We need a self-assembly racing car kit for people learning to train neural networks: a small car that follows a line with one camera and its own on-board computer. It goes to schools and clubs, about 2,000 kits a year. A first-time builder puts it together with hand tools, no soldering or glue. It steers with its front wheels like a real car, indoors on dusty floors and track mats. Aim for $95 a kit in parts and labour, leaving out computer, camera, radio card and cells.

Keep it within 270 mm long, 220 mm wide and 210 mm high with the antennas up, and under 1.5 kg. It should reach 2.5 m/s on the flat even when the battery is nearly empty, get round corners of 0.5 m radius, and clear a 10 mm cable cover. I want an hour of driving per charge at 30 W average, charged without taking the battery out. The camera must see the line from 100 mm ahead of the nose to 2 m out. It'll hit walls at walking pace, say 1 m/s, and should shrug that off.

Things you can't change: the computer board is 100 x 79 mm with M2.5 holes on 86 x 58, about 40 mm tall with its fan, and runs on 5 V. The camera board is 25 x 24 mm with M2 holes on 21 x 12.5 and a 160 degree lens. The radio takes two RP-SMA antennas. Wheels must fit the hobby standard 12 mm hexagon with an M4 fixing, so owners can swap them. We do packing and final checks ourselves; around us are machine shops, moulders for plastic and rubber, foundries, board assemblers, sheet metal firms, print bureaus and foam converters.

## Design

**What the track and the battery ask**

1. I plan on 1.2 kg. Rolling drag at 5 % of weight is 0.6 N. On 33 mm radius tyres that is 0.01 N m at each of two driven wheels.

2. Two 12 V gearmotors at 1:6.3 turn at 1,170 rpm unloaded, or 4.0 m/s. With three lithium cells down to 9 V this becomes 3.0 m/s, less 0.26 for drag: about 2.8. Two cells give 2.2 m/s even at their nominal 7.4 V, and a 1:10 gearbox gives about 1.8 at 9 V. Both lose.

3. An hour at 30 W from 11.1 V takes 2.7 Ah, so the 18650 cells must be bought at 3 Ah or more.

**Fitting a computer into 270 mm**

4. With servo, cells and computer in line on one floor, the servo bracket ends 38 mm behind the front axle, the cells take 60, the computer 100 and the gearbox radius 18.5. The car comes out near 308 mm. So I stack them: cells across the car, computer above. The wheelbase becomes 148.5 mm and the length 240.

5. The power board is itself the upper deck, 26 mm above the floor on four standoffs. This saves a plate and the wires to cells, switch and charge socket, which serves the price. In return, the circuit board carries the computer and the camera mast in a knock.

6. The servo lies on its side. Upright, its spline would stand 42.9 mm above the floor, through the deck. Lying down, its top is at 22 mm.

**Driving without a differential**

7. One motor with a differential would have enough torque, but adds bevel gears, a housing and axle bearings. A gearmotor at each rear wheel needs none of these. Each is rated at 0.04 N m against the 0.01 needed, and draws about 0.67 A there (2.5 A x 0.04/0.15) plus its no-load current. Its resettable fuse holds 0.75 A, less when warm, so that load must be checked against both data sheets.

8. The gearbox shaft is 7 mm off centre. I turn it to the bottom, so the gearbox hangs 21.5 mm above the ground. With the shaft at the top it would hang at 7.5 and strike the cable cover.

**Steering between the tyres**

9. A 13 mm crank on the servo swings 60 degrees each way. It turns the inner wheel about 23 degrees and the outer about 27. Taken alone, these give radii of 0.42 and 0.23 m, both inside 0.5 m.

10. Half the weight at a friction of 0.8, on the 15 mm from kingpin to tyre centre, takes 0.07 N m. Through the 26 mm arm and the crank the servo sees about 0.035 N m, a tenth of its running torque.

11. The knuckle arms point forward and lean inboard, so the outer wheel turns further, against Ackermann's rule. Leaning outboard they would stand in the tyres; behind the axle the tie rod would cross the servo. The tyre scrub stays open; if the car runs wide, the arms must lean inboard less.

12. Stalled, the servo's 1.08 N m gives 84 N in the drag link straight ahead. At one lock the lever shrinks to 5.0 mm and the force grows to 215 N, about 210 of it sideways. The link pulls 24.5 mm above the floor. A 2.95 mm kingpin held only in the floor would see over 800 MPa at 84 N, so a top plate on two standoffs holds its other end.

13. The knuckle is glass-filled nylon, one moulding turned over for the other side. It turns on a smooth stainless sleeve, so no screw thread saws at it. Shielded bearings keep out most of the dust.

**One wheel for four corners**

14. All four rims have the 12 mm hexagon socket. At the rear a brass coupler fills it; at the front, a steel hub that also clamps the bearings' inner rings. One rim mould and one tyre mould each make 8,000 pieces a year.

**Seeing the line, meeting the wall**

15. The lens sits 105 mm up, tilted 25 degrees down. The line 100 mm ahead of the nose lies about 14 degrees below its axis, and the line at 2 m about 22 above. On the bumper, at half the height, the far line would be seen half as steeply.

16. At 1 m/s the car carries 0.6 J. To stop it, the foam standing 4 mm proud must give about 150 N on average; its grade has to be chosen for that. The foam lies between the floor's nose and a top plate.

**The floor**

17. The floor is 2 mm 5052 aluminium with both motor flanges bent up from it. Its weight-bearing middle is 94 mm wide: 12 N over 148.5 mm gives 7 MPa and 0.2 mm of sag. At 1 mm the sag would be 1.5 mm, before any bounce. A press tool would have to be repaid by 2,000 floors a year; laser and brake need none, so the price aim decides for them.

**How each piece is made**

- Chassis, camera mast, servo bracket: laser-cut 5052, bent at 2 mm inside radius, anodised. Holes that must line up, or lie near bends, are drilled afterwards.
- Bumper, knuckle and crank plates: flat laser blanks of the same sheet.
- Rim: moulded ABS, plated; draft in windows and barrel, two slides for the tyre seat.
- Tyre: pressed natural rubber. Its insert is sliced from foam tube.
- Knuckle: moulded PA6-GF30, with a slide for each bearing seat.
- Coupler, front hub: turned from 12 mm hexagon bar, brass and free-cutting steel.
- Kingpin sleeve: turned 303 stainless. Servo horn: turned 6061, then broached.
- Drag and tie rods: 3 mm stainless wire, threaded.
- Motor sleeve: printed PETG, open underneath so that it clips over both cans.
- Bumper foam: laser-cut EVA. Cell pad: die-cut EVA. Camera spacer: laser-cut acrylic.
- Power board: four-layer FR4, delivered soldered.
- Bought: gearmotors, servo, bearings, ball links, standoffs, cell holder, switch, charge socket, display, antennas, screws.

**Leads**

- Motor and servo leads plug in under the deck, with slack to lift it 70 mm.
- A keyed six-wire jumper feeds the computer; turned round, it cannot make contact.
- The camera ribbon runs over the mast and down behind it.
- The antennas stand 91 mm apart, more than half a wavelength at 2.4 GHz (62 mm).

**Order of building**

1. Gearmotors and sleeve; servo bracket, servo, horn and crank; standoffs.
2. Bearings and hubs into the knuckles; kingpins while no wheel is in the way; then the links.
3. Bumper, front wheels, couplers, rear wheels.
4. Cell pad; deck with mast and cells, plugged in while raised, then screwed down.
5. Computer, fan, camera, ribbon, jumper, antennas.

For new cells, four screws under the floor free the deck.

**Check against the brief**

- Length 240, width 191 (about 196 at full lock), height 186 mm with antennas up, against 270, 220 and 210: met.
- Mass under 1.5 kg: 1.2 kg estimated; to be weighed.
- 2.5 m/s on a low battery: 2.8 calculated; to be tested.
- One hour at 30 W: to be tested, with 3 Ah cells.
- 0.5 m corners: met by geometry; scrub to be tested.
- 10 mm clearance: met; the lowest points, the ends of the kingpins and of the servo bracket's screws, are at 14 mm. Getting over is open: from a standstill a square edge takes about 6 N and the rear tyres grip with 4.7, so the buyer must be asked for the cover's slope.
- View from 100 mm to 2 m: to be tested with the lens.
- Walls at 1 m/s: to be tested. The bumper is 134 mm wide and the front tyres 176, so a narrow post can hit a wheel; that load on the knuckle has yet to be worked out. At top speed the foam bottoms out.
- Computer (M2.5 on 86 x 58), camera (M2 on 21 x 12.5), antenna (two RP-SMA) and wheel (12 mm hexagon, M4) interfaces: met.
- Hand tools only, charging in place: met, provided the gearmotors are bought with their leads soldered on.
- 2,000 a year: no process here is stretched by it.
- $95: not costed; quotes must be added up before release. The deck board, untooled sheet parts and shared mouldings serve it.

Weak spots still open:

- There is no servo saver. With a wheel jammed at the worst lock, 210 N bends the M2.5 link bolt at 9.5 mm: about 2.0 N m against the 2.3 that folds it, so its skin yields. Yielding starts near 1.4 N m, so a saver that slips before the link carries 140 N must be added at the crank.
- In that case the servo bracket's ears reach about 220 MPa at the foot of their bends, past a yield near 190, so their skin yields too. The knuckle arm is estimated at 153 MPa against about 180 dry, but about 110 once the nylon has taken up moisture, so it would break. The saver must spare all three; to be tested.
- At full lock the outer tyre passes the bumper foam by under 1 mm and may brush it. The servo's swing must be cut until it clears.

design.py (build123d, millimetres) builds the pieces and their assembly, and ends with product, the parts list, where each made piece names the folder of its shop programs. Its other words: bodies: what moves as one, the first standing still; joins: how the copies of a body hold; joints: a tree, each at 0 in the pose drawn; holds_by: the pair that keeps a setting, or hand, or load; stops: copies that meet at the end of a range; loops: pins that close a linkage; rolls: how it runs on the floor; cables: drawn only; order: each copy with the way it comes from, and how far; show: about six seconds of the product at work; along: threaded on before the wire is fixed; in_place: wound, tied or threaded where it sits; yearly: how many are made in a year; spec: the ratings, loads, sizes and flows of such a product; drives: what moves each axis. Part 1 of 3:

FILE: design.py
"""AI racing robot car: two rear gearmotors, servo steering, camera mast, and a deck board that carries the computer."""

import math

from build123d import *


# The car faces -y, +x is its left, and y = 0 lies on the front axle.
SIDES = (1, -1)
WHEELBASE = 148.5
TYRE_R = 33
AXLE_Z = TYRE_R
SHEET, BEND_R = 2, 2
FLOOR_Z = 18
FLOOR_TOP = FLOOR_Z + SHEET
M2_CLEAR, M25_CLEAR, M3_CLEAR = 2.2, 2.7, 3.4

# Chassis and bumper
NOSE_Y, TAIL_Y = -54, 174
WING_X, WING_Y, CHEEK_X, NECK_X = 63, -41, 36.5, 30.5
NOSE = [(59, NOSE_Y, 16), (WING_X, WING_Y, 1)]
NECK_Y = (-24.5, -12.5)
FLOOR_X, FLARE_Y = 54.7, 119
KINGPIN_X, HORN_R, HORN_ANGLE = 59.5, 5, 18
HORN_ROOT_R = 7  # it leaves a full web beside the servo bracket's hole
BUMPER_BACK_Y, BUMPER_HIGH, FOAM_PROUD = -30.5, 20, 4
BUMPER_HOLES = [(x, -47.5) for x in (-41.5, 0, 41.5)]
POST_X, POST_Y, POST_HIGH = 44.5, 6, 22
KNUCKLE_HOLES = [(side * POST_X, y) for side in SIDES for y in (-POST_Y, POST_Y)]
DECK_HOLES = [(side * 32, y) for side in SIDES for y in (44.5, 114)]
DECK_HIGH, STANDOFF_AF, FOAM_HOLE = 26, 4.7, 5.5
FLANGE_X, FLANGE_R = 55.7, 20.5
RELIEF = 2  # beside each flange the edge steps in to where the bend starts

# Gearmotor: the standard 37 mm face, six M3 on a 31 circle, 12 boss, 6 shaft with a flat, 7 off centre
GEARBOX_D, GEARBOX_LONG, CAN_D, CAN_LONG = 37, 18.5, 33, 22.7
SHAFT_D, SHAFT_FLAT, SHAFT_LONG, SHAFT_OFFSET = 6, 2.5, 21, 7
BOSS_D, BOSS_LONG, FACE_R = 12, 6, 15.5
MOTOR_Z = AXLE_Z + SHAFT_OFFSET
FACE_HOLES = [(FACE_R * math.cos(math.radians(a)), FACE_R * math.sin(math.radians(a))) for a in range(0, 360, 60)]
TAG_SPAN, TAG_LONG = 16, 3
SLEEVE_LONG, SLEEVE_WALL, SLEEVE_GRIP = 74, 1.6, 0.2
SLEEVE_GAP, SLEEVE_GAP_DOWN = 100, 48  # open underneath, so that it clips over the cans
COUPLER_X, COUPLER_D, COUPLER_LONG, COUPLER_BORE, HEX_LONG = 65, 11, 18, 12.4, 6
SET_SCREW_AT, SET_SCREW_LONG = 5, 3

# Wheel: the standard 12 mm hexagon hub with an M4 fixing
HEX_AF, SOCKET_Z, SOCKET_DEEP, SEAT_Z, HUB_R = 12, 1, 4, 3.5, 8.3
RIM_R, RIM_HALF, BEAD_R, LIP_Z, BARREL_R = 26, 13, 24.6, 11, 22.6
SPOKES, SPOKE_ROOT, SPOKE_TIP = 10, 2.9, 4
BEAD_GRIP = 0.75  # the tyre's beads are stretched 3% onto the rim
DISH_FRONT = [(5.3, 2.8), (14, 7.4), (21.3, 12.9)]
DISH_BACK = [(HUB_R, 1), (15, 4.8), (BARREL_R + 0.6, 10)]
TREAD_PITCHES, TREAD_DEEP, TREAD_STAGGER = 24, 0.9, 30
WALL_RINGS, WALL_RING_R = [(26.9, 13.1), (27.7, 13.35), (28.5, 13.5)], 0.25
SHOULDER_RIB = [(13.5, -3.7), (7.4, -3.7), (6.5, -2.7), (6.5, 2.7), (7.4, 3.7), (13.5, 3.7), (13.5, 2.5), (7.8, 2.5), (7.8, -2.5), (13.5, -2.5)]
SHOULDER_CORE = [(13.5, -1.6), (8.7, -1.6), (8.7, 1.6), (13.5, 1.6), (13.5, 0.4), (10, 0.4), (10, -0.4), (13.5, -0.4)]
CENTRE_BLOCK = [(4.1, -3.6), (5.7, -1.8), (5.4, 3.6), (-1.2, 3.6), (-0.4, 0.5), (2.6, 0.5)]
CENTRE_SIPE = [(3.8, -1.4), (4.6, -1.4), (4.4, 2.5), (0.3, 2.5), (0.3, 1.7), (3.6, 1.7)]
INSERT_R, INSERT_BORE, INSERT_WIDE = 29.8, 47.6, 14  # foam ring inside the tyre, stretched 3% onto the rim
REAR_X = COUPLER_X + COUPLER_LONG - SOCKET_Z

# Knuckle, from its kingpin outward; bearings 604 (4 x 12 x 4) and MR84 (4 x 8 x 3)
KNUCKLE_D, KNUCKLE_END, KNUCKLE_HALF, SPIGOT_D, SPIGOT_END = 15.5, 9.3, 8.8, 10.5, 12.9
INNER_BEARING, INNER_AT, OUTER_BEARING = (12, 4), 4, (8, 3)
AXLE_D = 4
BEARING_GAP, END_FLOAT, RING_D = 2, 0.1, 5.5
HUB_LONG, HUB_NOSE = 3, 0.4
AXLE_WASHER = 0.5  # the lock nut holds only the rim, at 0.4 N m, which is 14 MPa under its washer
SEAT_PLAY, CRUSH, SEAT_RIBS = 0.06, 0.04, 6  # each bearing sits on crush ribs, and the axle keeps it in
OUTER_AT = INNER_AT + INNER_BEARING[1] + BEARING_GAP
BORE_WAIST = OUTER_AT - 1.2
ARM_IN, ARM_FORWARD, ARM_SPARE, ARM_R = 8.5, 26, 22, 3.6  # the arms lean inboard, clear of the tyres, so the outer wheel turns the further
ARM_THICK, ARM_ROOT = 4, 6  # the stalled servo pushes with 84 N straight ahead and 210 N at full lock
KNUCKLE_MOUTH, ARM_CROOK, ARM_BLEND = 1.6, 10.3, 6  # the arm's root is rounded into the barrel above, below and on its inner edge
KINGPIN_LONG = 30
PIVOT_D, PIVOT_BORE, PIVOT_HOLE = 2.95, 2.1, 3.1  # the knuckle turns on a smooth sleeve, which takes the kingpin's clamp
PIVOT_FOOT_D, PIVOT_PILOT = 5, 1.5
PIVOT_FOOT = 4
HUB_AT = OUTER_AT + OUTER_BEARING[1]
FRONT_X = KINGPIN_X + HUB_AT + HUB_LONG - SOCKET_Z

# Servo: the standard size, holes 48 x 10, 25-tooth spline of 5.9
SERVO_LONG, SERVO_WIDE, SERVO_HIGH, SERVO_X = 40.3, 20, 36.6, 10
EAR_AT, EAR_THICK, EAR_SPAN, EAR_HOLE_X, EAR_HOLE_Y = 26.6, 2.5, 53.6, 24, 5
SPLINE_TEETH, SPLINE_D, SPLINE_ROOT, SPLINE_TOP = 25, 5.9, 5.4, 42.9
BRACKET_FRONT, BRACKET_BACK, BRACKET_X, BRACKET_EAR, BRACKET_HIGH = 7.5, 38.5, 28.5, 8, 22
BRACKET_ROWS = (15, 25)
BRACKET_HOLES = [(SERVO_X + side * EAR_HOLE_X, y) for side in SIDES for y in BRACKET_ROWS]
SERVO_Y = BRACKET_FRONT + EAR_AT
SERVO_Z = FLOOR_TOP + SHEET + SERVO_WIDE / 2
SERVO_HOLES = [(SERVO_X + side * EAR_HOLE_X, SERVO_Z + up * EAR_HOLE_Y) for side in SIDES for up in SIDES]
DISC_R, DISC_THICK, DISC_HUB_D, DISC_HIGH, DISC_BORE, DISC_HOLE_R = 9.8, 3, 9, 5, 3.4, 7
PILOT_D, PILOT_HIGH = 8, 1
CRANK, CRANK_TIP_R, STEER = 13, 6.3, 60
CRANK_HOLES = [(DISC_HOLE_R, 0), (0, -DISC_HOLE_R), (-DISC_HOLE_R, 0)]
DISC_Y = SERVO_Y - SPLINE_TOP + DISC_BORE
CRANK_Y = DISC_Y - DISC_HIGH

# Links: 4.8 mm ball ends on M3 rods
BALL_D, BALL_LONG, SHANK_D, ROD_D = 4.8, 5, 4.8, 3
SHORT_END, LONG_END, DRAG_ROD, TIE_ROD = 13, 21, 38, 80
DRAG_THREAD, TIE_THREAD = 10, 14
NUT_M25, WASHER_M25 = 2, 0.5
LINK_SCREW, LOW_HEAD = 14, (4.5, 1)  # on the crank, the low head passes behind the tie rod at full lock
LONG_LINK_SCREW, PLAIN_SHANK = 20, 14  # its plain shank runs through both balls and half the arm, where it is bent most
LINK_WASHERS = 3  # they keep the links apart with the horn half a tooth off at full lock
ARM_X, ARM_TOP = KINGPIN_X - ARM_IN, AXLE_Z + ARM_THICK / 2
CRANK_BALL = Vector(0, CRANK_Y - SHEET - NUT_M25 - BALL_LONG / 2, SERVO_Z + CRANK)
TIE_BALLS = [Vector(side * ARM_X, -ARM_FORWARD, ARM_TOP + WASHER_M25 + BALL_LONG / 2) for side in SIDES]
DRAG_BALL = TIE_BALLS[0] + (0, 0, BALL_LONG + LINK_WASHERS * WASHER_M25)

# Deck board and what is soldered to it
BOARD = 1.6
DECK_Z = FLOOR_TOP + DECK_HIGH
DECK_TOP = DECK_Z + BOARD
DECK_EDGE = [(26, -3, 5), (26, 15, 7), (42, 15, 5), (42, 95, 2), (51.5, 105, 2), (51.5, 130.5, 2)]
DECK_HOLE_D, JACK_HOLE_D, COMPUTER_HOLE_D = 3.2, 6.5, 3.7
CELL_D, CELL_LONG, CELL_PITCH, CELLS_Y = 18.4, 65, 19.3, 79.25  # three 18650 cells
CELL_ROWS = [CELLS_Y + k * CELL_PITCH for k in (-1, 0, 1)]
HOLDER, CELL_BAY, CONTACT_X, CELL_BUTTON = (77.5, 60, 20), 18.7, 36.3, 1.2
LEAF_THICK, LEAF_WIDE, LEAF_ROOT, LEAF_FOLD = 0.25, 8, 2.5, 19.5
CELL_PLAY = 1  # the bay's shoulders stop a knocked cell while its far leaf still has 0.5 of its 1.5 of preload
PAD_WIDE, PAD_LONG, PAD_THICK, PAD_SQUEEZE = 83, 81, 6, 1
PAD_CORNERS = [(a * PAD_WIDE / 2, CELLS_Y + b * PAD_LONG / 2, 5) for a, b in ((1, -1), (1, 1), (-1, 1), (-1, -1))]
CELL_Z = FLOOR_TOP + PAD_THICK - PAD_SQUEEZE + CELL_D / 2
CELL_WAYS = [((-1) ** k, y) for k, y in enumerate(CELL_ROWS)]
THERMISTOR_AT, THERMISTOR_PITCH, THERMISTOR_REACH, BEAD_D = (-22, CELLS_Y), 1.6, 12, 2.2  # its bead lies on the middle cell
PITCH, PIN, PIN_GRIP = 2.54, 0.64, 0.6  # square header pins, and the sprung contacts that grip them
HEADER_BASE, PLUG_HIGH = 2.5, 14
JUMPER_AT, DISPLAY_AT = (22.5, 123.5), (-1, 124.5)
JUMPER_KEY = 1.7  # a plug that is turned round stands with this rib on the next pin, and makes no contact
GLASS, GLASS_LEDGE = (30, 11.5, 1.2), 3.4  # the standard 0.91 inch panel, with a flexible tail of 14 ways at 0.62
TAIL_WAYS, TAIL_PITCH, TAIL_WIDE, TAIL_LONG, TAIL_THICK = 14, 0.62, 9, 10, 0.12
SWITCH_AT, SWITCH_PITCH, SWITCH_THROW = (42, 111), 4.7, 3
CHARGE_AT, CHARGE_PINS = (-46, 110), (-2.5, 3.5)
MOTOR_SOCKETS, SOCKET_PITCH = [(side * 32, 123) for side in SIDES], 2.5  # under the deck's rear edge
SERVO_HEADER_AT = (-24, 22)

# Computer: carrier 100 x 79 with M2.5 holes on 86 x 58, 40 mm fan with holes 32 apart
CARRIER, CARRIER_Y, COMPUTER_POST = (79, 100), 66.5, 5.5
COMPUTER_HOLES = [(x, y) for x in (-35.5, 22.5) for y in (20.5, 106.5)]
CARRIER_TOP = DECK_TOP + COMPUTER_POST + BOARD
MODULE, MODULE_AT, MODULE_POST, MODULE_THICK = (45, 69.6), (-17.5, 62.7), 6.6, 1.2
MODULE_HOLES = [(-37.3, MODULE_AT[1] + way * 31.7) for way in SIDES]
MODULE_TOP = CARRIER_TOP + MODULE_POST + MODULE_THICK
SINK_AT, SINK_WIDE, SINK_LONG, SINK_HIGH, CHIP_HIGH = (-19, MODULE_AT[1]), 39.4, 58.5, 18, 2.7
FINS = [(0, 0, SINK_HIGH), (4.5, 7, SINK_HIGH), (8.6, 12.7, SINK_HIGH), (13.6, 17.8, 12.3), (17.2, 19.2, 8)]
FAN, FAN_HIGH, FAN_PITCH, FAN_SEAT, FAN_BLADES, FAN_LEAD_X = 40, 10, 32, 7.5, 9, 10
FAN_THREAD = 2.5  # a rib under the heat sink's flanges takes the fan's screws
FAN_Z = MODULE_TOP + CHIP_HIGH + SINK_HIGH
FAN_HOLES = [(a * FAN_PITCH / 2, b * FAN_PITCH / 2) for a in SIDES for b in SIDES]
PORT_X, VIDEO_Y, USB_Y, ETHERNET_Y, MICRO_Y, POWER_Y = 40.5, 40.5, (58.7, 75.7), 93, 108.5, 22.5
USB_LEVELS = (4, 12.4)
HEADERS = [((-6.5, 106.5), 20, 2), ((-26, 20.5), 4, 2), ((-26, 25.8), 6, 1), ((-35.5, 113), 2, 2), ((9.5, 21), 2, 1)]
GPIO_PLUG_AT = (HEADERS[0][0][0] + 8.5 * PITCH, HEADERS[0][0][1])
FAN_HEADER_AT, CAMERA_SOCKET_AT = (13.5, 93), (-5.5, 22.5)
RADIO_AT, RADIO, RADIO_POST = (-20.5, 63), (30, 22, 0.8), 2  # M.2 2230 card under the module

# Mast and camera: the standard 25 x 24 board, M2 holes on 21 x 12.5
MAST_Y, MAST_FOOT, MAST_FOOT_WIDE, MAST_WIDE, MAST_HIGH = -4, 13, 40, 25, 57
MAST_HOLES = [(side * 14.5, 2.5) for side in SIDES]
HEAD_TILT, HEAD_LONG = 25, 24
CAMERA_HOLES = [(side * 10.5, up) for side in SIDES for up in (3, 15.5)]
SPACER_THICK, CAMERA_THICK, LENS_UP, HOLDER_SCREW_X = 2, 1, 9.5, 9
RIBBON_WIDE, RIBBON_THICK, RIBBON_OUT, RIBBON_SKEW = 16, 0.3, 4.2, (1, 18)
RIBBON_SLOT = (RIBBON_WIDE - 0.04, RIBBON_THICK + 0.16)  # the sockets' contacts pinch the ribbon and its stiffener

# Antennas: RP-SMA, 1/4-36
ANTENNA_AT = [(side * 45.5, 124.5) for side in SIDES]
SMA_D, SMA_PITCH, SMA_NUT = 6.35, 0.706, 2.4
ANTENNA_Z, ANTENNA_PIVOT, WHIP_LONG = DECK_TOP + SMA_NUT + 0.5, 24, 111

LOW = (Align.CENTER, Align.CENTER, Align.MIN)
HIGH = (Align.CENTER, Align.CENTER, Align.MAX)
UP, DOWN, FORWARD, BACK = (0, 0, 1), (0, 0, -1), (0, -1, 0), (0, 1, 0)


# ---------------------------------------------------------------- sketches and places

def outline(corners):
    """A face through corners (x, y) or (x, y, radius)."""
    with BuildSketch() as sketch:
        Polygon(*[corner[:2] for corner in corners], align=None)
        for x, y, *radius in corners:
            if radius:
                fillet(sketch.vertices().sort_by_distance((x, y, 0))[0], radius[0])
    return sketch.sketch


def mirrored(half):
    """The corners of a left half, followed by those of the right half."""
    return half + [(-x, *rest) for x, *rest in reversed(half)]


def bend_section(centre, start, angle):
    """The section of a sheet bend about centre, from the direction start through angle."""
    with BuildSketch() as sketch:
        with BuildLine():
            inner = CenterArc(centre, BEND_R, start, angle)
            outer = CenterArc(centre, BEND_R + SHEET, start, angle)
            Line(inner @ 0, outer @ 0)
            Line(inner @ 1, outer @ 1)
        make_face()
    return sketch.sketch


def spline_corners(play=0.0):
    """The corners of the servo's serration."""
    step = math.pi / SPLINE_TEETH
    radii = [(SPLINE_ROOT if k % 2 else SPLINE_D) / 2 - play for k in range(2 * SPLINE_TEETH)]
    return [(r * math.cos(k * step), r * math.sin(k * step)) for k, r in enumerate(radii)]


def facing(point, way, across=None):
    """The place at point whose z axis points that way."""
    return Plane(point, x_dir=across, z_dir=way).location


def on_axle(side, x, y, turn=0):
    """A place on an axle, with z outward and y up."""
    return facing((side * x, y, AXLE_Z), (side, 0, 0), (0, side, 0)) * Rot(0, 0, turn)


def on_link(ball, other, bolt):
    """A ball end's place: its shank points at the other ball, and its eye lies as square to the bolt as it can."""
    along = (other - ball).normalized()
    return facing(ball, Vector(bolt) - along * along.dot(Vector(bolt)), along)


def head_plane():
    """The front face of the mast's head, from the end of its bend, in the mast's coordinates."""
    tilt = math.radians(HEAD_TILT)
    origin = (0, MAST_Y - BEND_R * (1 - math.cos(tilt)), MAST_HIGH + BEND_R * math.sin(tilt))
    return Plane(origin, x_dir=(1, 0, 0), z_dir=(0, -math.cos(tilt), -math.sin(tilt)))


# ---------------------------------------------------------------- sheet pieces

def horn_tip():
    """The corner whose rounding is centred on the kingpin."""
    return (KINGPIN_X + HORN_R / math.sin(math.radians(HORN_ANGLE)), 0, HORN_R)


def floor_sketch():
    """The flat of the floor, up to the flanges' bends."""
    bend_x = FLANGE_X - BEND_R
    half = [*NOSE, (CHEEK_X, WING_Y, 10), (CHEEK_X, NECK_Y[0], 4.5), (NECK_X, NECK_Y[0], 1), (NECK_X, NECK_Y[1], 1), (CHEEK_X, NECK_Y[1], 3),
            horn_tip(), (CHEEK_X, -NECK_Y[1], HORN_ROOT_R), (FLOOR_X, FLARE_Y, 20), (FLOOR_X, TAIL_Y, 1)]
    relief = outline(mirrored([(FLANGE_R + RELIEF, bend_x), (FLANGE_R + 2 * RELIEF, bend_x + RELIEF)]))
    with BuildSketch() as sketch:
        add(outline(mirrored(half)))
        for side in SIDES:
            add(Pos(0, WHEELBASE) * Rot(0, 0, -90 * side) * relief, mode=Mode.SUBTRACT)
        with Locations(BUMPER_HOLES + KNUCKLE_HOLES + BRACKET_HOLES + DECK_HOLES):
            Circle(M3_CLEAR / 2, mode=Mode.SUBTRACT)
        with GridLocations(2 * KINGPIN_X, 0, 2, 1):
            Circle(PIVOT_HOLE / 2, mode=Mode.SUBTRACT)
    return sketch.sketch


def flange_sketch():
    """A motor flange, from the end of its bend upward."""
    centre = MOTOR_Z - FLOOR_TOP - BEND_R
    with BuildSketch() as sketch:
        with BuildLine():
            Polyline((-FLANGE_R, centre), (-FLANGE_R, 0), (FLANGE_R, 0), (FLANGE_R, centre))
            CenterArc((0, centre), FLANGE_R, 0, 180)
        make_face()
        with Locations((0, centre - SHAFT_OFFSET)):
            Circle(BOSS_D / 2 + 0.15, mode=Mode.SUBTRACT)
    return sketch.sketch


def make_chassis():
    with BuildPart() as part:
        extrude(floor_sketch(), SHEET)
        for side in SIDES:
            root = Plane((side * (FLANGE_X - BEND_R), WHEELBASE, SHEET + BEND_R), x_dir=(side, 0, 0), z_dir=(0, -side, 0))
            extrude(root * bend_section((0, 0), -90, 90), FLANGE_R, both=True)
            flange = Plane((side * FLANGE_X, WHEELBASE, SHEET + BEND_R), x_dir=(0, side, 0), z_dir=(side, 0, 0))
            extrude(flange * flange_sketch(), SHEET, dir=flange.z_dir)
        with BuildSketch(Plane.YZ):
            with Locations([(WHEELBASE + y, MOTOR_Z - FLOOR_Z + z) for y, z in FACE_HOLES]):
                Circle(M3_CLEAR / 2)
        extrude(amount=FLANGE_X + 2 * SHEET, both=True, mode=Mode.SUBTRACT)
    return part.part


def make_bumper_plate():
    with BuildPart() as part:
        extrude(outline(mirrored([*NOSE, (CHEEK_X, WING_Y, 9), (CHEEK_X, BUMPER_BACK_Y, 1)])), SHEET)
        with Locations(BUMPER_HOLES):
            Hole(M3_CLEAR / 2)
    return part.part


def make_knuckle_plate():
    base = POST_X - HORN_R
    half = (horn_tip()[0] - base) * math.tan(math.radians(HORN_ANGLE))
    with BuildPart() as part:
        extrude(outline([(base, -half, 2), horn_tip(), (base, half, 2)]), SHEET)
        with Locations(KNUCKLE_HOLES[:2]):
            Hole(M3_CLEAR / 2)
        with Locations((KINGPIN_X, 0)):
            Hole(M2_CLEAR / 2)
    return part.part


def make_crank_plate():
    lean = math.degrees(math.asin((DISC_R - CRANK_TIP_R) / CRANK))
    with BuildPart() as part:
        with BuildSketch():
            with BuildLine():
                hub = CenterArc((0, 0), DISC_R, 180 - lean, 180 + 2 * lean)
                tip = CenterArc((0, CRANK), CRANK_TIP_R, lean, 180 - 2 * lean)
                Line(hub @ 1, tip @ 0)
                Line(tip @ 1, hub @ 0)
            make_face()
        extrude(amount=SHEET)
        Hole(PILOT_D / 2)
        with Locations(CRANK_HOLES):
            Hole(3.2 / 2)
        with Locations((0, CRANK)):
            Hole(M25_CLEAR / 2)
    return part.part


def mast_foot_sketch():
    """The foot, from the start of its bend backward."""
    return outline(mirrored([(MAST_FOOT_WIDE / 2, 0), (MAST_FOOT_WIDE / 2, MAST_FOOT - SHEET - BEND_R, 4)]))


def mast_upright_sketch():
    """The upright between the two bends."""
    high = MAST_HIGH - SHEET - BEND_R
    with BuildSketch() as sketch:
        with BuildLine():
            Polyline((0, high), (MAST_WIDE / 2, high), (MAST_WIDE / 2, high - 4))
            TangentArc((MAST_WIDE / 2, high - 4), (MAST_FOOT_WIDE / 2, 2), tangent=(0, -1))
            Polyline((MAST_FOOT_WIDE / 2, 2), (MAST_FOOT_WIDE / 2, 0), (0, 0))
            mirror(about=Plane.YZ)
        make_face()
    return sketch.sketch


def mast_head_sketch():
    """The head, from the end of its bend upward; the camera's spacer has the same outline."""
    return outline(mirrored([(MAST_WIDE / 2, 0), (MAST_WIDE / 2, HEAD_LONG, 1)]))


def make_camera_mast():
    knee = SHEET + BEND_R
    with BuildPart() as part:
        extrude(Pos(0, MAST_Y + knee) * mast_foot_sketch(), SHEET)
        extrude(Plane.YZ * bend_section((MAST_Y + knee, knee), 180, 90), MAST_FOOT_WIDE / 2, both=True)
        extrude(Plane.XZ.offset(-MAST_Y) * Pos(0, knee) * mast_upright_sketch(), SHEET, dir=BACK)
        extrude(Plane.YZ * bend_section((MAST_Y - BEND_R, MAST_HIGH), 0, HEAD_TILT), MAST_WIDE / 2, both=True)
        extrude(head_plane() * mast_head_sketch(), SHEET, dir=-head_plane().z_dir)
        with Locations(MAST_HOLES):
            Hole(3 / 2, SHEET)  # tapped M3 through the sheet, which bears three times the screw's pull
        with Locations(head_plane()), Locations(CAMERA_HOLES):
            Hole(2 / 2, SHEET)  # tapped M2
    return part.part


def bracket_base_sketch():
    """The bracket's base between its bends, about the servo's middle, with the hole pattern of a servo horn."""
    knee, inner = SHEET + BEND_R, BRACKET_X - BRACKET_EAR
    half = [(inner - 2.5, 2, 2), (inner - 2.5, BRACKET_FRONT + knee + 2.2, 1), (inner, BRACKET_FRONT + knee + 2.2, 1), (inner, BRACKET_FRONT + knee),
            (BRACKET_X, BRACKET_FRONT + knee), (BRACKET_X, 30.5, 2), (inner, 30.5, 1), (inner, BRACKET_BACK - knee)]
    with BuildSketch() as sketch:
        add(outline(mirrored(half)))
        with Locations((0, 25), (-10.5, 14.5), (10.5, 14.5)):
            Circle(PILOT_D / 2, mode=Mode.SUBTRACT)
        with Locations([(0, 18)] + mirrored([(7, 25), (10.5, 21.5), (3.5, 14.5), (10.5, 7.5)])):
            Circle(3 / 2, mode=Mode.SUBTRACT)
    return sketch.sketch


def bracket_leaf_sketch(wide):
    """An ear or the back of the bracket, from the end of its bend upward."""
    return outline(mirrored([(wide / 2, 0), (wide / 2, BRACKET_HIGH - SHEET - BEND_R, 2)]))


def make_servo_bracket():
    knee, back = SHEET + BEND_R, 2 * (BRACKET_X - BRACKET_EAR)
    with BuildPart() as part:
        extrude(bracket_base_sketch(), SHEET)
        for side in SIDES:
            x = side * (BRACKET_X - BRACKET_EAR / 2)
            extrude(Plane.YZ.offset(x) * bend_section((BRACKET_FRONT + knee, knee), 180, 90), BRACKET_EAR / 2, both=True)
            extrude(Plane.XZ.offset(-BRACKET_FRONT) * Pos(x, knee) * bracket_leaf_sketch(BRACKET_EAR), SHEET, dir=BACK)
        extrude(Plane.YZ * bend_section((BRACKET_BACK - knee, knee), -90, 90), back / 2, both=True)
        extrude(Plane.XZ.offset(-BRACKET_BACK) * Pos(0, knee) * bracket_leaf_sketch(back), SHEET, dir=FORWARD)
        with Locations([(x - SERVO_X, y) for x, y in BRACKET_HOLES]):
            Hole(M3_CLEAR / 2, SHEET)
        with Locations([facing((x - SERVO_X, BRACKET_FRONT, z - FLOOR_TOP), FORWARD) for x, z in SERVO_HOLES]):
            Hole(M3_CLEAR / 2, SHEET)
    return part.part


def make_camera_spacer():
    with BuildPart() as part:
        extrude(outline(mirrored([(MAST_WIDE / 2, 0, 1), (MAST_WIDE / 2, HEAD_LONG, 1)])), SPACER_THICK)
        with Locations(CAMERA_HOLES):
            Hole(M2_CLEAR / 2)
        with Locations([(side * HOLDER_SCREW_X, LENS_UP) for side in SIDES]):
            Hole(2)  # room for the screws of the lens holder
    return part.part


def make_bumper_foam():
    half = [(NOSE[0][0] + FOAM_PROUD, NOSE_Y - FOAM_PROUD, 19), (WING_X + FOAM_PROUD, WING_Y, 1), (CHEEK_X, WING_Y, 8), (CHEEK_X, BUMPER_BACK_Y - 1, 1)]
    with BuildPart() as part:
        extrude(outline(mirrored(half)), BUMPER_HIGH)
        with Locations(BUMPER_HOLES):
            Hole(FOAM_HOLE / 2)
    return part.part


def make_cell_pad():
    with BuildPart() as part:
        extrude(outline(PAD_CORNERS), PAD_THICK)
        with Locations(DECK_HOLES):
            Hole(FOAM_HOLE / 2)
    return part.part


def jumper_pin(plug_at, k):
    """Pin k + 1 under a jumper plug. Deck and computer are numbered alike: pin 1 is at the left end of the rear row."""
    return (plug_at[0] + (1 - k // 2) * PITCH, plug_at[1] + (0.5 - k % 2) * PITCH)


def deck_pins():
    """The holes of the leaded parts on the deck: for each part its hole size and its pins' places."""
    pins = {"jumper": (1, [jumper_pin(JUMPER_AT, k) for k in range(8)]),
            "thermistor": (0.6, [(THERMISTOR_AT[0], THERMISTOR_AT[1] + way * THERMISTOR_PITCH / 2) for way in SIDES]),
            "servo": (1, [(SERVO_HEADER_AT[0] + k * PITCH, SERVO_HEADER_AT[1]) for k in (-1, 0, 1)]),
            "switch": (1.6, [(SWITCH_AT[0], SWITCH_AT[1] + k * SWITCH_PITCH) for k in (-1, 0, 1)]),
            "charge": (1.4, [(CHARGE_AT[0] + x, CHARGE_AT[1]) for x in reversed(CHARGE_PINS)])}
    for name, (x, y) in zip(("left motor", "right motor"), MOTOR_SOCKETS):
        pins[name] = (1, [(x + way * SOCKET_PITCH / 2, y) for way in SIDES])
    for k, (plus, y) in enumerate(CELL_WAYS, 1):
        pins[f"cell {k}"] = (1.6, [(plus * way * CONTACT_X, y) for way in SIDES])
    return pins


def deck_sketch():
    return outline(mirrored(DECK_EDGE))


def make_expansion_board():
    with BuildPart() as part:
        extrude(deck_sketch(), BOARD)
        for d, places in [(DECK_HOLE_D, DECK_HOLES + MAST_HOLES), (JACK_HOLE_D, ANTENNA_AT), (COMPUTER_HOLE_D, COMPUTER_HOLES), *deck_pins().values()]:
            with Locations(places):
                Hole(d / 2)
    return part.part


# ---------------------------------------------------------------- turned, moulded and printed pieces

def make_hex_coupler():
    corner_r, hex_z = HEX_AF / math.sqrt(3), COUPLER_LONG - HEX_LONG
    with BuildPart() as part:
        with BuildSketch():
            RegularPolygon(HEX_AF / 2, 6, major_radius=False)
        extrude(amount=COUPLER_LONG)
        with BuildSketch(Plane.XZ):
            Polygon((SHAFT_D / 2 + 0.3, 0), (COUPLER_D / 2 - 0.4, 0), (COUPLER_D / 2, 0.4), (COUPLER_D / 2, hex_z), (corner_r + 0.1, hex_z + 0.8),
                    (corner_r + 0.1, COUPLER_LONG - 0.7), (HEX_AF / 2 - 0.2, COUPLER_LONG), (2, COUPLER_LONG), (2, COUPLER_BORE + 0.6),
                    (SHAFT_D / 2, COUPLER_BORE), (SHAFT_D / 2, 0.3), align=None)
        revolve(axis=Axis.Z, mode=Mode.INTERSECT)
        with Locations(facing((0, 0, SET_SCREW_AT), BACK)):
            Cylinder(4 / 2, COUPLER_D, align=LOW, mode=Mode.SUBTRACT)  # tapped M4 for the set screw
    return part.part


def make_front_hub():
    """Its nose bears on the small bearing's inner ring alone; z is outward."""
    corner_r = HEX_AF / math.sqrt(3)
    with BuildPart() as part:
        with BuildSketch():
            RegularPolygon(HEX_AF / 2, 6, major_radius=False)
        extrude(amount=HUB_LONG)
        with BuildSketch(Plane.XZ):
            Polygon((AXLE_D / 2, 0), (RING_D / 2, 0), (RING_D / 2, HUB_NOSE), (corner_r + 0.1, HUB_NOSE), (corner_r + 0.1, HUB_LONG - 0.5),
                    (HEX_AF / 2 - 0.1, HUB_LONG), (AXLE_D / 2, HUB_LONG), align=None)
        revolve(axis=Axis.Z, mode=Mode.INTERSECT)  # tapped M4
    return part.part


def make_kingpin_sleeve():
    """z = 0 is the floor's top: the pilot stands in the floor, and the stem ends level with the standoffs."""
    r, bore = PIVOT_D / 2, PIVOT_BORE / 2
    with BuildPart() as part:
        with BuildSketch(Plane.XZ):
            Polygon((bore, -PIVOT_PILOT), (r, -PIVOT_PILOT), (r, 0), (PIVOT_FOOT_D / 2, 0), (PIVOT_FOOT_D / 2, PIVOT_FOOT), (r, PIVOT_FOOT),
                    (r, POST_HIGH - 0.4), (r - 0.1, POST_HIGH), (bore, POST_HIGH), align=None)
        revolve(axis=Axis.Z)
    return part.part


def make_disc_horn():
    top, back = DISC_HIGH + PILOT_HIGH, DISC_HIGH - DISC_THICK
    with BuildPart() as part:
        with BuildSketch(Plane.XZ):
            Polygon((SPLINE_ROOT / 2, 0), (DISC_HUB_D / 2 - 0.3, 0), (DISC_HUB_D / 2, 0.3), (DISC_HUB_D / 2, back), (DISC_R, back), (DISC_R, DISC_HIGH),
                    (PILOT_D / 2 - 0.1, DISC_HIGH), (PILOT_D / 2 - 0.1, top - 0.3), (PILOT_D / 2 - 0.4, top), (1.6, top), (1.6, DISC_BORE), (SPLINE_ROOT / 2, DISC_BORE), align=None)
        revolve(axis=Axis.Z)
        extrude(outline(spline_corners(-0.01)), DISC_BORE - 0.5, mode=Mode.SUBTRACT)
        with PolarLocations(DISC_HOLE_R, 4):
            Hole(3 / 2)  # tapped M3
    return part.part


def rod(long):
    with BuildPart() as part:
        Cylinder(ROD_D / 2, long)
        chamfer(part.edges().filter_by(GeomType.CIRCLE), 0.3)
    return part.part


def make_drag_rod():
    return rod(DRAG_ROD)


def make_tie_rod():
    return rod(TIE_ROD)


def knuckle_bore_sketch(reach=5):
    """Half the section of the bore, from reach inboard of the kingpin: two bearing seats with lead-ins and shoulders."""
    big, small = INNER_BEARING[0] / 2 + SEAT_PLAY, OUTER_BEARING[0] / 2 + SEAT_PLAY
    inner, outer = INNER_AT + INNER_BEARING[1], OUTER_AT - END_FLOAT
    return outline([(-reach, 0), (-reach, big + 0.25), (-4, big + 0.25), (INNER_AT - 0.5, big + 0.1), (INNER_AT, big), (inner, big), (inner, big - 0.75),
                    (BORE_WAIST, small - 0.65), (outer, small - 0.6), (outer, small), (SPIGOT_END - 0.3, small), (SPIGOT_END, small + 0.3), (SPIGOT_END, 0)])


def make_knuckle():
    """One moulding for both sides: x is outboard, z the kingpin, and the arm points to -y."""
    r = KNUCKLE_D / 2
    with BuildPart() as part:
        with BuildSketch(Plane.YZ.offset(KNUCKLE_END)) as side:  # barrel and steering arm, which thins toward the pad for the ball
            half = [(0, ARM_ROOT / 2), (-12, ARM_ROOT / 2), (-ARM_SPARE, ARM_THICK / 2), (-40, ARM_THICK / 2)]
            Polygon(*half, *[(y, -z) for y, z in reversed(half)], align=None)
            Circle(r)
            fillet(side.vertices().filter_by_position(Axis.X, -r, -1), ARM_BLEND)
        extrude(amount=-30)
        with BuildSketch():  # spigot
            Polygon((KNUCKLE_END, 0), (KNUCKLE_END, SPIGOT_D / 2), (SPIGOT_END, SPIGOT_D / 2 - 0.1), (SPIGOT_END, 0), align=None)
        revolve(axis=Axis.X)
        with BuildSketch():  # the outline from above
            add(outline([(-KNUCKLE_MOUTH, 0), (-KNUCKLE_MOUTH, -ARM_CROOK, ARM_BLEND), (-ARM_IN - 2.5, 2.5 - ARM_SPARE), (2.5 - ARM_IN, -ARM_SPARE - 2.6),
                         (SPIGOT_END + 2, -4), (SPIGOT_END + 2, r + 1), (2.2, r + 1)]))
            with Locations((-ARM_IN, -(ARM_FORWARD + ARM_SPARE) / 2)):
                SlotCenterToCenter(ARM_FORWARD - ARM_SPARE, 2 * ARM_R, rotation=90)
        extrude(amount=KNUCKLE_HALF, both=True, taper=1.5, mode=Mode.INTERSECT)
        with BuildSketch():  # kingpin bosses
            with Locations((1, 0)):
                SlotCenterToCenter(2, 6.6)
        extrude(amount=KNUCKLE_HALF, both=True, taper=1.5)
        revolve(knuckle_bore_sketch(), Axis.X, mode=Mode.SUBTRACT)
        for (d, wide), start in ((INNER_BEARING, INNER_AT + 0.6), (OUTER_BEARING, OUTER_AT - END_FLOAT)):
            with BuildSketch(Plane.YZ.offset(start)):  # crush ribs
                with PolarLocations(d / 2 - CRUSH + 0.5, SEAT_RIBS, 30):
                    Circle(0.5)
            extrude(amount=wide - 0.6)
        Hole(PIVOT_HOLE / 2)
        with Locations((-ARM_IN, -ARM_FORWARD), (-ARM_IN, -ARM_SPARE)):
            Hole(M25_CLEAR / 2)
    return part.part


def make_rim():
    """z is outward from the wheel's middle plane."""
    half_angle = math.pi / SPOKES
    window = [(x, x * math.tan(half_angle) - wide / 2 / math.cos(half_angle)) for x, wide in ((HUB_R + 0.1, SPOKE_ROOT + 0.4), (RIM_R, SPOKE_TIP + 0.4))]
    mouth = SOCKET_Z - SOCKET_DEEP
    bead = [(RIM_R, RIM_HALF - 0.3), (RIM_R, LIP_Z + 0.1), (BEAD_R, LIP_Z), (BEAD_R, 8.7), (BEAD_R + 1, 8.5), (BEAD_R + 1, 7.5), (BEAD_R, 7.3)]
    with BuildPart() as part:
        with BuildSketch(Plane.XZ):  # hub and dish
            with BuildLine():
                ThreePointArc(*DISH_FRONT)
                Polyline(DISH_FRONT[-1], (BEAD_R, DISH_FRONT[-1][1]), (BEAD_R - 0.2, LIP_Z), DISH_BACK[-1])
                ThreePointArc(*DISH_BACK)
                Polyline(DISH_BACK[0], (HUB_R - 0.1, mouth), (2.1, mouth), (2.1, SEAT_Z), (4.2, SEAT_Z), (4.3, SEAT_Z + 1), (5.2, SEAT_Z + 1), DISH_FRONT[0])
            make_face()
        revolve(axis=Axis.Z)
        with BuildSketch(Plane.XY.offset(mouth)):  # windows between the spokes
            with PolarLocations(0, SPOKES):
                Polygon(*window, *[(x, -y) for x, y in reversed(window)], align=None)
        extrude(amount=RIM_HALF - mouth + 1, taper=-1, mode=Mode.SUBTRACT)
        with BuildSketch(Plane.XZ):  # barrel, lips and bead ribs
            Polygon((BEAD_R - 0.3, RIM_HALF), (RIM_R - 0.3, RIM_HALF), *bead, *[(r, -z) for r, z in reversed(bead)], (RIM_R - 0.3, -RIM_HALF),
                    (BARREL_R + 0.6, -RIM_HALF), (BARREL_R, DISH_BACK[-1][1]), (BARREL_R + 0.1, 11.5), (BEAD_R - 0.7, 11.7), align=None)
        revolve(axis=Axis.Z)
        with BuildSketch(Plane.XY.offset(SOCKET_Z)):  # hexagon socket
            RegularPolygon(HEX_AF / 2 + 0.1, 6, major_radius=False)
        extrude(amount=-SOCKET_DEEP, mode=Mode.SUBTRACT)
        chamfer(part.faces().filter_by(Plane.XY).filter_by_position(Axis.Z, mouth - 0.01, mouth + 0.01)[0].inner_wires()[0].edges(), 0.3)
    return part.part


def tread_pitch():
    """The ribs and blocks of one pitch of the tread, on the side +x."""
    top, turn = TYRE_R, 360 / TREAD_PITCHES
    with BuildPart() as crown:
        with BuildSketch(Plane.XZ):
            with BuildLine():
                ThreePointArc((top - 0.5, -10.3), (top, 0), (top - 0.5, 10.3))
                for way in SIDES:
                    ThreePointArc((top - 0.5, way * 10.3), (top - 1.1, way * 12.1), (top - 2.9, way * 13))
                Polyline((top - 2.9, 13), (top - 2.2, 10), (top - 2.2, -10), (top - 2.9, -13))
            make_face()
        revolve(axis=Axis.Z)
    blocks = []
    for way in SIDES:
        face = Plane((top - 4, 0, 0), x_dir=(0, 0, way), z_dir=(1, 0, 0))
        with BuildPart() as row:
            with BuildSketch(face):
                Polygon(*CENTRE_BLOCK, align=None)
                Polygon(*CENTRE_SIPE, align=None, mode=Mode.SUBTRACT)
            extrude(amount=5)
            with BuildSketch(Rot(0, 0, way * turn * TREAD_STAGGER / 100) * face.location):
                Polygon(*SHOULDER_RIB, align=None)
                Polygon(*SHOULDER_CORE, align=None)
            extrude(amount=5)
            add(crown.part, mode=Mode.INTERSECT)
        blocks += row.solids()
    return blocks


def carcass_sketch():
    """The tyre's section under the tread: crown, shoulders, ringed side walls and beads."""
    base = TYRE_R - TREAD_DEEP
    with BuildSketch(Plane.XZ) as sketch:
        with BuildLine():
            ThreePointArc((base - 0.5, -10.2), (base, 0), (base - 0.5, 10.2))
            ThreePointArc((INSERT_R - 0.2, -10), (INSERT_R + 0.2, 0), (INSERT_R - 0.2, 10))
            for way in SIDES:
                ThreePointArc((base - 0.5, way * 10.2), (base - 1, way * 12.1), (base - 2.3, way * 13.3))
                ThreePointArc((base - 2.3, way * 13.3), (RIM_R + 1.8, way * 13.3), (RIM_R + 0.1, way * 12.6))
                bead = [(RIM_R + 0.1, 12.6), (RIM_R + 0.1, LIP_Z + 0.1), (BEAD_R - BEAD_GRIP, LIP_Z - 0.1), (BEAD_R - BEAD_GRIP, 8.8), (RIM_R + 0.2, 8.8), (RIM_R + 2, 11.2), (INSERT_R - 0.2, 10)]
                Polyline(*[(r, way * z) for r, z in bead])
        make_face()
        with Locations([(r, way * z) for r, z in WALL_RINGS for way in SIDES]):
            Circle(WALL_RING_R, mode=Mode.SUBTRACT)
    return sketch.sketch


def tyre_sector():
    """One pitch of the tyre, from the plane y = 0 on."""
    blocks, turn = tread_pitch(), 360 / TREAD_PITCHES
    with BuildPart() as part:
        with PolarLocations(0, 2, 0, 2 * turn):
            add(blocks)
        with BuildSketch(Plane.XZ):
            with Locations((TYRE_R, 0)):
                Rectangle(TYRE_R, 4 * RIM_HALF)
        revolve(axis=Axis.Z, revolution_arc=turn, mode=Mode.INTERSECT)
        revolve(carcass_sketch(), Axis.Z, turn)
    return part.part


def repeated(sector, count=TREAD_PITCHES):
    """A circular pattern of count sectors of one pitch each, as one solid."""
    turn = 360 / TREAD_PITCHES
    lies_in = lambda face, plane: all(abs(plane.to_local_coords(Vector(v)).Z) < 1e-4 for v in face.vertices()) and face.geom_type == GeomType.PLANE
    first, last = ([face for face in sector.faces() if lies_in(face, Plane.XZ.rotated((0, 0, angle)))] for angle in (0, turn))
    faces = [Rot(0, 0, k * turn) * face for face in sector.faces() if face not in first + last for k in range(count)]
    ends = first + [Rot(0, 0, (count - 1) * turn) * face for face in last] if count < TREAD_PITCHES else []
    return Solid(Shell(faces + ends))


def make_tyre():
    return repeated(tyre_sector())


def make_tyre_insert():
    with BuildPart() as part:
        Cylinder(INSERT_R, INSERT_WIDE)
        Hole(INSERT_BORE / 2)
    return part.part


def make_motor_sleeve():
    """It is printed on end; the opening faces +x."""
    r = CAN_D / 2 - SLEEVE_GRIP
    with BuildPart() as part:
        with BuildSketch():
            with BuildLine():
                middle = CenterArc((0, 0), r + SLEEVE_WALL / 2, SLEEVE_GAP / 2, 360 - SLEEVE_GAP)
            SlotArc(middle, SLEEVE_WALL)
        extrude(amount=SLEEVE_LONG)
    return part.part


# ---------------------------------------------------------------- bought units: drives and steering

def make_gearmotor():
    """The output shaft's axis is z, from the mounting face; y is up."""
    with BuildPart() as part:
        with Locations((0, SHAFT_OFFSET, 0)):
            Cylinder(GEARBOX_D / 2, GEARBOX_LONG, align=HIGH)
            chamfer(part.edges().filter_by(GeomType.CIRCLE), 0.4)
        with Locations((0, SHAFT_OFFSET, -GEARBOX_LONG)):
            Cylinder(CAN_D / 2, CAN_LONG, align=HIGH)
        with Locations((0, SHAFT_OFFSET, -GEARBOX_LONG - CAN_LONG)):
            Cylinder(5, 2.5, align=HIGH)
            with GridLocations(0, TAG_SPAN, 1, 2):
                Box(2.5, 0.5, TAG_LONG, align=HIGH)
        Cylinder(BOSS_D / 2, BOSS_LONG, align=LOW)
        chamfer(part.edges().group_by(Axis.Z)[-1], 0.4)
        with Locations([(x, y + SHAFT_OFFSET) for x, y in FACE_HOLES]):
            Hole(3 / 2, 4.5)
        with Locations((0, 0, -8)):
            Cylinder(SHAFT_D / 2 + 0.02, 8 + BOSS_LONG, align=LOW, mode=Mode.SUBTRACT)
    return part.part


def make_motor_shaft():
    r = SHAFT_D / 2 - 0.01
    with BuildPart() as part:
        with BuildSketch(Plane.XZ):
            Polygon((0, -7.9), (r, -7.9), (r, BOSS_LONG + 0.1), (4.5, BOSS_LONG + 0.1), (4.5, BOSS_LONG + 0.9), (r, BOSS_LONG + 0.9),
                    (r, SHAFT_LONG - 0.4), (r - 0.4, SHAFT_LONG), (0, SHAFT_LONG), align=None)
        revolve(axis=Axis.Z)
        with Locations((0, SHAFT_FLAT + 1, SHAFT_LONG)):
            Box(SHAFT_D, 2, 12, align=HIGH, mode=Mode.SUBTRACT)
    return part.part

def make_servo():
    """The output's axis is z, from the case's base."""
    with BuildPart() as part:
        with BuildSketch():
            with Locations((SERVO_X, 0)):
                RectangleRounded(SERVO_LONG, SERVO_WIDE, 1.5)
        extrude(amount=SERVO_HIGH)
        for seam in (4, 24):
            with BuildSketch(Plane.XY.offset(seam)):
                with Locations((SERVO_X, 0)):
                    Rectangle(SERVO_LONG + 2, SERVO_WIDE + 2)
                    RectangleRounded(SERVO_LONG - 0.5, SERVO_WIDE - 0.5, 1.3, mode=Mode.SUBTRACT)
            extrude(amount=0.3, mode=Mode.SUBTRACT)
        with BuildSketch(Plane.XZ):
            Polygon((10, SERVO_HIGH), (31, 32), (31, SERVO_HIGH), align=None)
        extrude(amount=SERVO_WIDE, both=True, mode=Mode.SUBTRACT)
        with Locations((17, 0, SERVO_HIGH)):
            Box(16, 17, 5, align=HIGH)
        with Locations((0, 0, SERVO_HIGH)):
            Cone(8, 6.3, 2.2, align=LOW)
        with BuildSketch(Plane.XY.offset(EAR_AT)):
            with Locations((SERVO_X, 0)):
                RectangleRounded(EAR_SPAN, SERVO_WIDE - 1.4, 1)
                with GridLocations(2 * EAR_HOLE_X, 2 * EAR_HOLE_Y, 2, 2):
                    Circle(2, mode=Mode.SUBTRACT)
                with GridLocations(EAR_SPAN, 2 * EAR_HOLE_Y, 2, 2):
                    Rectangle(4, 2.4, mode=Mode.SUBTRACT)
        extrude(amount=EAR_THICK)
        with Locations((SERVO_X, 0, EAR_AT + EAR_THICK)):
            Box(EAR_SPAN - 4, 1.5, 1.2, align=LOW)
        with Locations((-12, 0, 4.5)):
            Box(4, 6, 3.5)  # the lead's grommet
        with Locations((SERVO_X, 0)), GridLocations(SERVO_LONG - 6, SERVO_WIDE - 6, 2, 2):
            Hole(1.8, 1)  # the case screws lie sunk here
        with Locations((0, 0, 32)):
            Cylinder(SPLINE_D / 2 + 0.07, 8, align=LOW, mode=Mode.SUBTRACT)
    return part.part


def make_servo_output():
    with BuildPart() as part:
        with Locations((0, 0, 32.05)):
            Cylinder(SPLINE_D / 2 + 0.05, 7, align=LOW)
        extrude(Pos(0, 0, 39) * outline(spline_corners(0.01)), SPLINE_TOP - 39.6)
        with Locations((0, 0, SPLINE_TOP)):
            Cylinder(SPLINE_ROOT / 2 - 0.1, 1, align=HIGH)
            Hole(3 / 2, 5.5)
    return part.part


def ball_end(long, eye_r):
    """The housing of a ball end: the ball's centre is the origin, and the shank points to +x."""
    with BuildPart() as part:
        with BuildSketch():
            Circle(eye_r)
            Polygon((1.5, eye_r - 0.4), (1.5, 0.4 - eye_r), (eye_r + 3, -SHANK_D / 2 + 0.3), (eye_r + 3, SHANK_D / 2 - 0.3), align=None)
        extrude(amount=1.2, both=True)
        with BuildSketch():
            Polygon((eye_r, 0), (eye_r, 1.1), (eye_r + 2, SHANK_D / 2), (long, SHANK_D / 2), (long, ROD_D / 2), (long / 2 - 1, ROD_D / 2), (long / 2 - 1, 0), align=None)
        revolve(axis=Axis.X)
        with Locations(facing((long, 0, 0), (1, 0, 0))):
            Hole(ROD_D / 2, long / 2 + 1)
        Sphere(BALL_D / 2 + 0.02, mode=Mode.SUBTRACT)
    return part.part


def make_short_ball_end():
    return ball_end(SHORT_END, 3.8)


def make_long_ball_end():
    return ball_end(LONG_END, 4.3)


def make_ball():
    with BuildPart() as part:
        Sphere(BALL_D / 2)
        Cylinder(1.75, BALL_LONG)
        Hole(1.3)
    return part.part


def bearing_ring(d, wide, inner):
    """A shielded ball bearing's inner ring, or its outer ring with balls and shields."""
    race = AXLE_D / 2 + (d - AXLE_D) / 7 + 0.1
    with BuildPart() as part:
        with BuildSketch(Plane.XZ):
            if inner:
                Polygon((AXLE_D / 2, 0), (race, 0), (race, wide), (AXLE_D / 2, wide), align=None)
            else:
                land = d / 2 - (d - AXLE_D) / 7
                half = [(race + 0.03, 0.25), (land, 0.25), (land, 0), (d / 2 - 0.15, 0), (d / 2, 0.15)]
                Polygon(*half, *[(r, wide - z) for r, z in reversed(half)], align=None)
        revolve(axis=Axis.Z)
    return part.part


def make_large_bearing():
    return bearing_ring(*INNER_BEARING, inner=False)


def make_large_bearing_ring():
    return bearing_ring(*INNER_BEARING, inner=True)


def make_small_bearing():
    return bearing_ring(*OUTER_BEARING, inner=False)


def make_small_bearing_ring():
    return bearing_ring(*OUTER_BEARING, inner=True)


# ---------------------------------------------------------------- bought units on the deck

def make_cell_holder():
    """It hangs under the deck, open downward; z = 0 is the deck's underside. The pad presses the cells against the bays' floors."""
    middle = CELL_Z - DECK_Z - (CELL_BAY - CELL_D) / 2
    bay = CELL_LONG - CELL_BUTTON + 2 * CELL_PLAY
    with BuildPart() as part:
        with BuildSketch():
            RectangleRounded(*HOLDER[:2], 1.5)
        extrude(amount=-HOLDER[2])
        with Locations([(-plus * CELL_BUTTON / 2, y - CELLS_Y, middle) for plus, y in CELL_WAYS]):
            Cylinder(CELL_BAY / 2, bay, rotation=(0, 90, 0), mode=Mode.SUBTRACT)
            Box(bay, CELL_BAY, CELL_D, align=HIGH, mode=Mode.SUBTRACT)
        with GridLocations(2 * CONTACT_X, CELL_PITCH, 2, 3):  # the leaves' roots
            Box(LEAF_THICK, LEAF_WIDE, LEAF_ROOT, align=HIGH, mode=Mode.SUBTRACT)
        with Locations((0, 0, -LEAF_ROOT)), GridLocations(2 * CONTACT_X - 4, CELL_PITCH, 2, 3):  # room for both legs of each leaf to bend
            Box(6.6, LEAF_WIDE + 0.4, HOLDER[2], align=HIGH, mode=Mode.SUBTRACT)
        with GridLocations(2 * THERMISTOR_AT[0] + THERMISTOR_REACH, CELL_PITCH, 2, 3):  # windows in the floors
            Box(THERMISTOR_REACH + 7, 4.5, 8, mode=Mode.SUBTRACT)
        with GridLocations(HOLDER[0], CELL_PITCH, 2, 3), GridLocations(0, 13.5, 1, 2):  # flutes between the ribs of the end walls
            Box(2, 3.2, HOLDER[2], align=HIGH, mode=Mode.SUBTRACT)
    return part.part


def make_cell_contact():
    """A folded leaf whose tag stands up through the deck; it presses toward -x.

    Free, its crown stands 1.5 inside the cell's end, of which 0.3 is drawn. Both legs bend, at 3.4 N/mm:
    5 N as fitted, and 8.5 N (950 MPa) or 1.7 N with the cell against a shoulder.
    """
    t, reach, middle = LEAF_THICK, CELL_LONG / 2 - CONTACT_X - 0.3, CELL_Z - DECK_Z
    with BuildPart() as part:
        with BuildSketch(Plane.XZ):
            Polygon((t / 2, 0), (t / 2, -LEAF_FOLD), (-0.9, -LEAF_FOLD), (reach, middle - 1), (reach, middle + 1), (reach + 1.5, middle + 4), (reach + 1.5 + t, middle + 3.9),
                    (reach + t, middle + 0.9), (reach + t, middle - 0.9), (-0.75, t - LEAF_FOLD), (-t / 2, t - LEAF_FOLD), (-t / 2, 0), align=None)
        extrude(amount=LEAF_WIDE / 2, both=True)
        Box(t, 1.3, BOARD + 1.2, align=LOW)
    return part.part


def make_thermistor():
    """A bead on two springy leads that stand up through the deck; it presses 0.2 into the top of the cell."""
    z = CELL_Z - DECK_Z + CELL_D / 2 + BEAD_D / 2 - 0.2
    with BuildPart() as part:
        with Locations((THERMISTOR_REACH, 0, z)):
            Cylinder(BEAD_D / 2, 4, rotation=(0, 90, 0))
        fillet(part.edges().filter_by(GeomType.CIRCLE), 0.8)
        with BuildSketch(Plane.XZ):
            Polygon((-0.15, BOARD + 0.8), (-0.15, z - 0.15), (THERMISTOR_REACH, z - 0.15), (THERMISTOR_REACH, z + 0.15), (0.15, z + 0.15), (0.15, BOARD + 0.8), align=None)
        extrude(amount=THERMISTOR_PITCH / 2 + 0.15, both=True)
        with Locations((THERMISTOR_REACH - 2, 0, 0)):
            Box(2 * THERMISTOR_REACH, THERMISTOR_PITCH - 0.3, 10, align=(Align.MAX, Align.CENTER, Align.CENTER), mode=Mode.SUBTRACT)
    return part.part


def make_cell():
    with BuildPart() as part:
        Cylinder(CELL_D / 2, CELL_LONG - CELL_BUTTON, align=LOW)
        chamfer(part.edges().filter_by(GeomType.CIRCLE), 0.4)
        Cylinder(3.3, CELL_LONG, align=LOW)
    return part.part


def header(columns, rows):
    """A pin header whose tails pass through the deck."""
    with BuildPart() as part:
        Box(columns * PITCH, rows * PITCH, HEADER_BASE, align=LOW)
        with Locations((0, 0, -BOARD - 1)), GridLocations(PITCH, PITCH, columns, rows):
            Box(PIN, PIN, BOARD + 1 + HEADER_BASE + 6, align=LOW)
    return part.part


def plug(columns, rows, key=0.4):
    """A push-on housing for a pin header, with its latch windows and a rib on its end beside pin 1."""
    with BuildPart() as part:
        Box(columns * PITCH, rows * PITCH, PLUG_HIGH, align=LOW)
        with GridLocations(PITCH, PITCH, columns, rows):
            Box(PIN_GRIP, PIN_GRIP, 6.5, align=LOW, mode=Mode.SUBTRACT)
        with Locations((0, 0, 6)), GridLocations(PITCH, rows * PITCH, columns, 2):
            Box(1.4, 0.6, 3, mode=Mode.SUBTRACT)
        with Locations(((columns * PITCH + key) / 2, (rows - 1) * PITCH / 2, 0)):
            Box(key, 1, PLUG_HIGH / 2, align=LOW)
    return part.part


def make_jumper_header():
    """Its last pair of pins is only the key."""
    return header(4, 2)


def make_jumper_plug():
    return plug(3, 2, JUMPER_KEY)


def make_servo_header():
    return header(3, 1)


def make_servo_plug():
    return plug(3, 1)


def make_motor_socket():
    """A keyed two-way socket, XH size."""
    with BuildPart() as part:
        Box(7.4, 5.8, 7, align=LOW)
        with Locations((0, 0, 2)):
            Box(5.8, 4.2, 5, align=LOW, mode=Mode.SUBTRACT)
        with Locations((0, 2.5, 3)):
            Box(2, 1, 4, align=LOW, mode=Mode.SUBTRACT)
        with Locations((0, 0, -BOARD - 1)), GridLocations(SOCKET_PITCH, 0, 2, 1):
            Box(PIN, PIN, BOARD + 7, align=LOW)
    return part.part


def make_motor_plug():
    with BuildPart() as part:
        Box(5.8, 4.2, 7.5, align=LOW)
        with Locations((0, 2.4, 1.2)):
            Box(1.8, 0.8, 6.3, align=LOW)
        with GridLocations(SOCKET_PITCH, 0, 2, 1):
            Box(PIN_GRIP, PIN_GRIP, 4.5, align=LOW, mode=Mode.SUBTRACT)
    return part.part


def make_power_switch():
    with BuildPart() as part:
        with Locations((2.5, 0, 0)):
            Box(9, 13, 6.5, align=HIGH)
        with GridLocations(0, SWITCH_PITCH, 1, 3):
            Box(0.8, 1.2, BOARD + 1.2, align=LOW)
        with Locations((5.5, 0, -3.25)):
            Box(3, 3.5 + SWITCH_THROW, 3.6, mode=Mode.SUBTRACT)
        with Locations((4, 0, -3.25)):
            Box(1.6, 11, 4.8, mode=Mode.SUBTRACT)
    return part.part


def make_switch_slider():
    with BuildPart() as part:
        with Locations((8, 0, -3.25)):
            Box(8, 3.5, 3.5)
        with Locations((4, 0, -3.25)):
            Box(1.5, 7, 4.7)
    return part.part


def make_charge_jack():
    """For the charger's 4.0 x 1.7 barrel plug."""
    with BuildPart() as part:
        Box(12, 7, 7, align=HIGH)
        with Locations(facing((-6, 0, -3.5), (-1, 0, 0))):
            Hole(2.15, 9)
            Cylinder(0.8, 9, align=HIGH)
        with Locations([(x, 0) for x in CHARGE_PINS]):
            Box(0.4, 1.2, BOARD + 1.2, align=LOW)
    return part.part


def make_display():
    """The glass, which is stuck to the deck with double-sided tape."""
    with BuildPart() as part:
        Box(*GLASS, align=LOW)
        with Locations((GLASS_LEDGE / 2, 0, 0)):
            Box(GLASS[0] - GLASS_LEDGE, GLASS[1], 1.9, align=LOW)
    return part.part


def make_display_tail():
    """In the display's coordinates. It lies open beside the glass, where a hot bar solders it after the reflow"""
    edge = -GLASS[0] / 2
    under = [(edge + 1.5, GLASS[2]), (edge - 0.5, GLASS[2]), (edge - 4.5, 0), (edge - TAIL_LONG, 0)]
    with BuildPart() as part:
        with BuildSketch(Plane.XZ):
            Polygon(*[(x, z + TAIL_THICK) for x, z in under], *reversed(under), align=None)
        extrude(amount=TAIL_WIDE / 2, both=True)
    return part.part


def make_computer_post():
    with BuildPart() as part:
        Cylinder(2.6, COMPUTER_POST, align=LOW)
        Cylinder(COMPUTER_HOLE_D / 2 - 0.05, 1.4, align=HIGH)
        Hole(2.5 / 2)
    return part.part


def make_antenna_jack():
    """A bulkhead jack; z = 0 is the deck's underside."""
    with BuildPart() as part:
        with BuildSketch():
            RegularPolygon(4, 6, major_radius=False)
        extrude(amount=-2)
        Cylinder(SMA_D / 2, 10.5, align=LOW)
        chamfer(part.edges().group_by(Axis.Z)[-1], 0.4)
        Cylinder(2.2, 4.5, align=HIGH)
        Cylinder(1.2, 9, align=HIGH)
    return part.part


def make_antenna_nut():
    return nut(SMA_D, 8, SMA_NUT)


def make_antenna_base():
    with BuildPart() as part:
        with BuildSketch(Plane.XZ):
            Polygon((SMA_D / 2, 0), (4.4, 0), (4.9, 0.6), (4.9, 7), (4.4, 7.6), (4.6, 8.2), (4.6, 17.6), (4.2, 18), (0, 18), (0, 7), (SMA_D / 2, 7), align=None)
        revolve(axis=Axis.Z)
        with PolarLocations(5, 18):
            Cylinder(0.4, 6, align=LOW, mode=Mode.SUBTRACT)
        with Locations((0, 0, ANTENNA_PIVOT)):
            Box(3.6, 5, 6.5, align=HIGH)
            Cylinder(2.5, 3.6, rotation=(0, 90, 0))
            Cylinder(1, 9.2, rotation=(0, 90, 0))
        with Locations((0, 2.5, ANTENNA_PIVOT)):  # the slot in which the lead passes the hinge
            Box(1.2, 2.4, 9, mode=Mode.SUBTRACT)
    return part.part
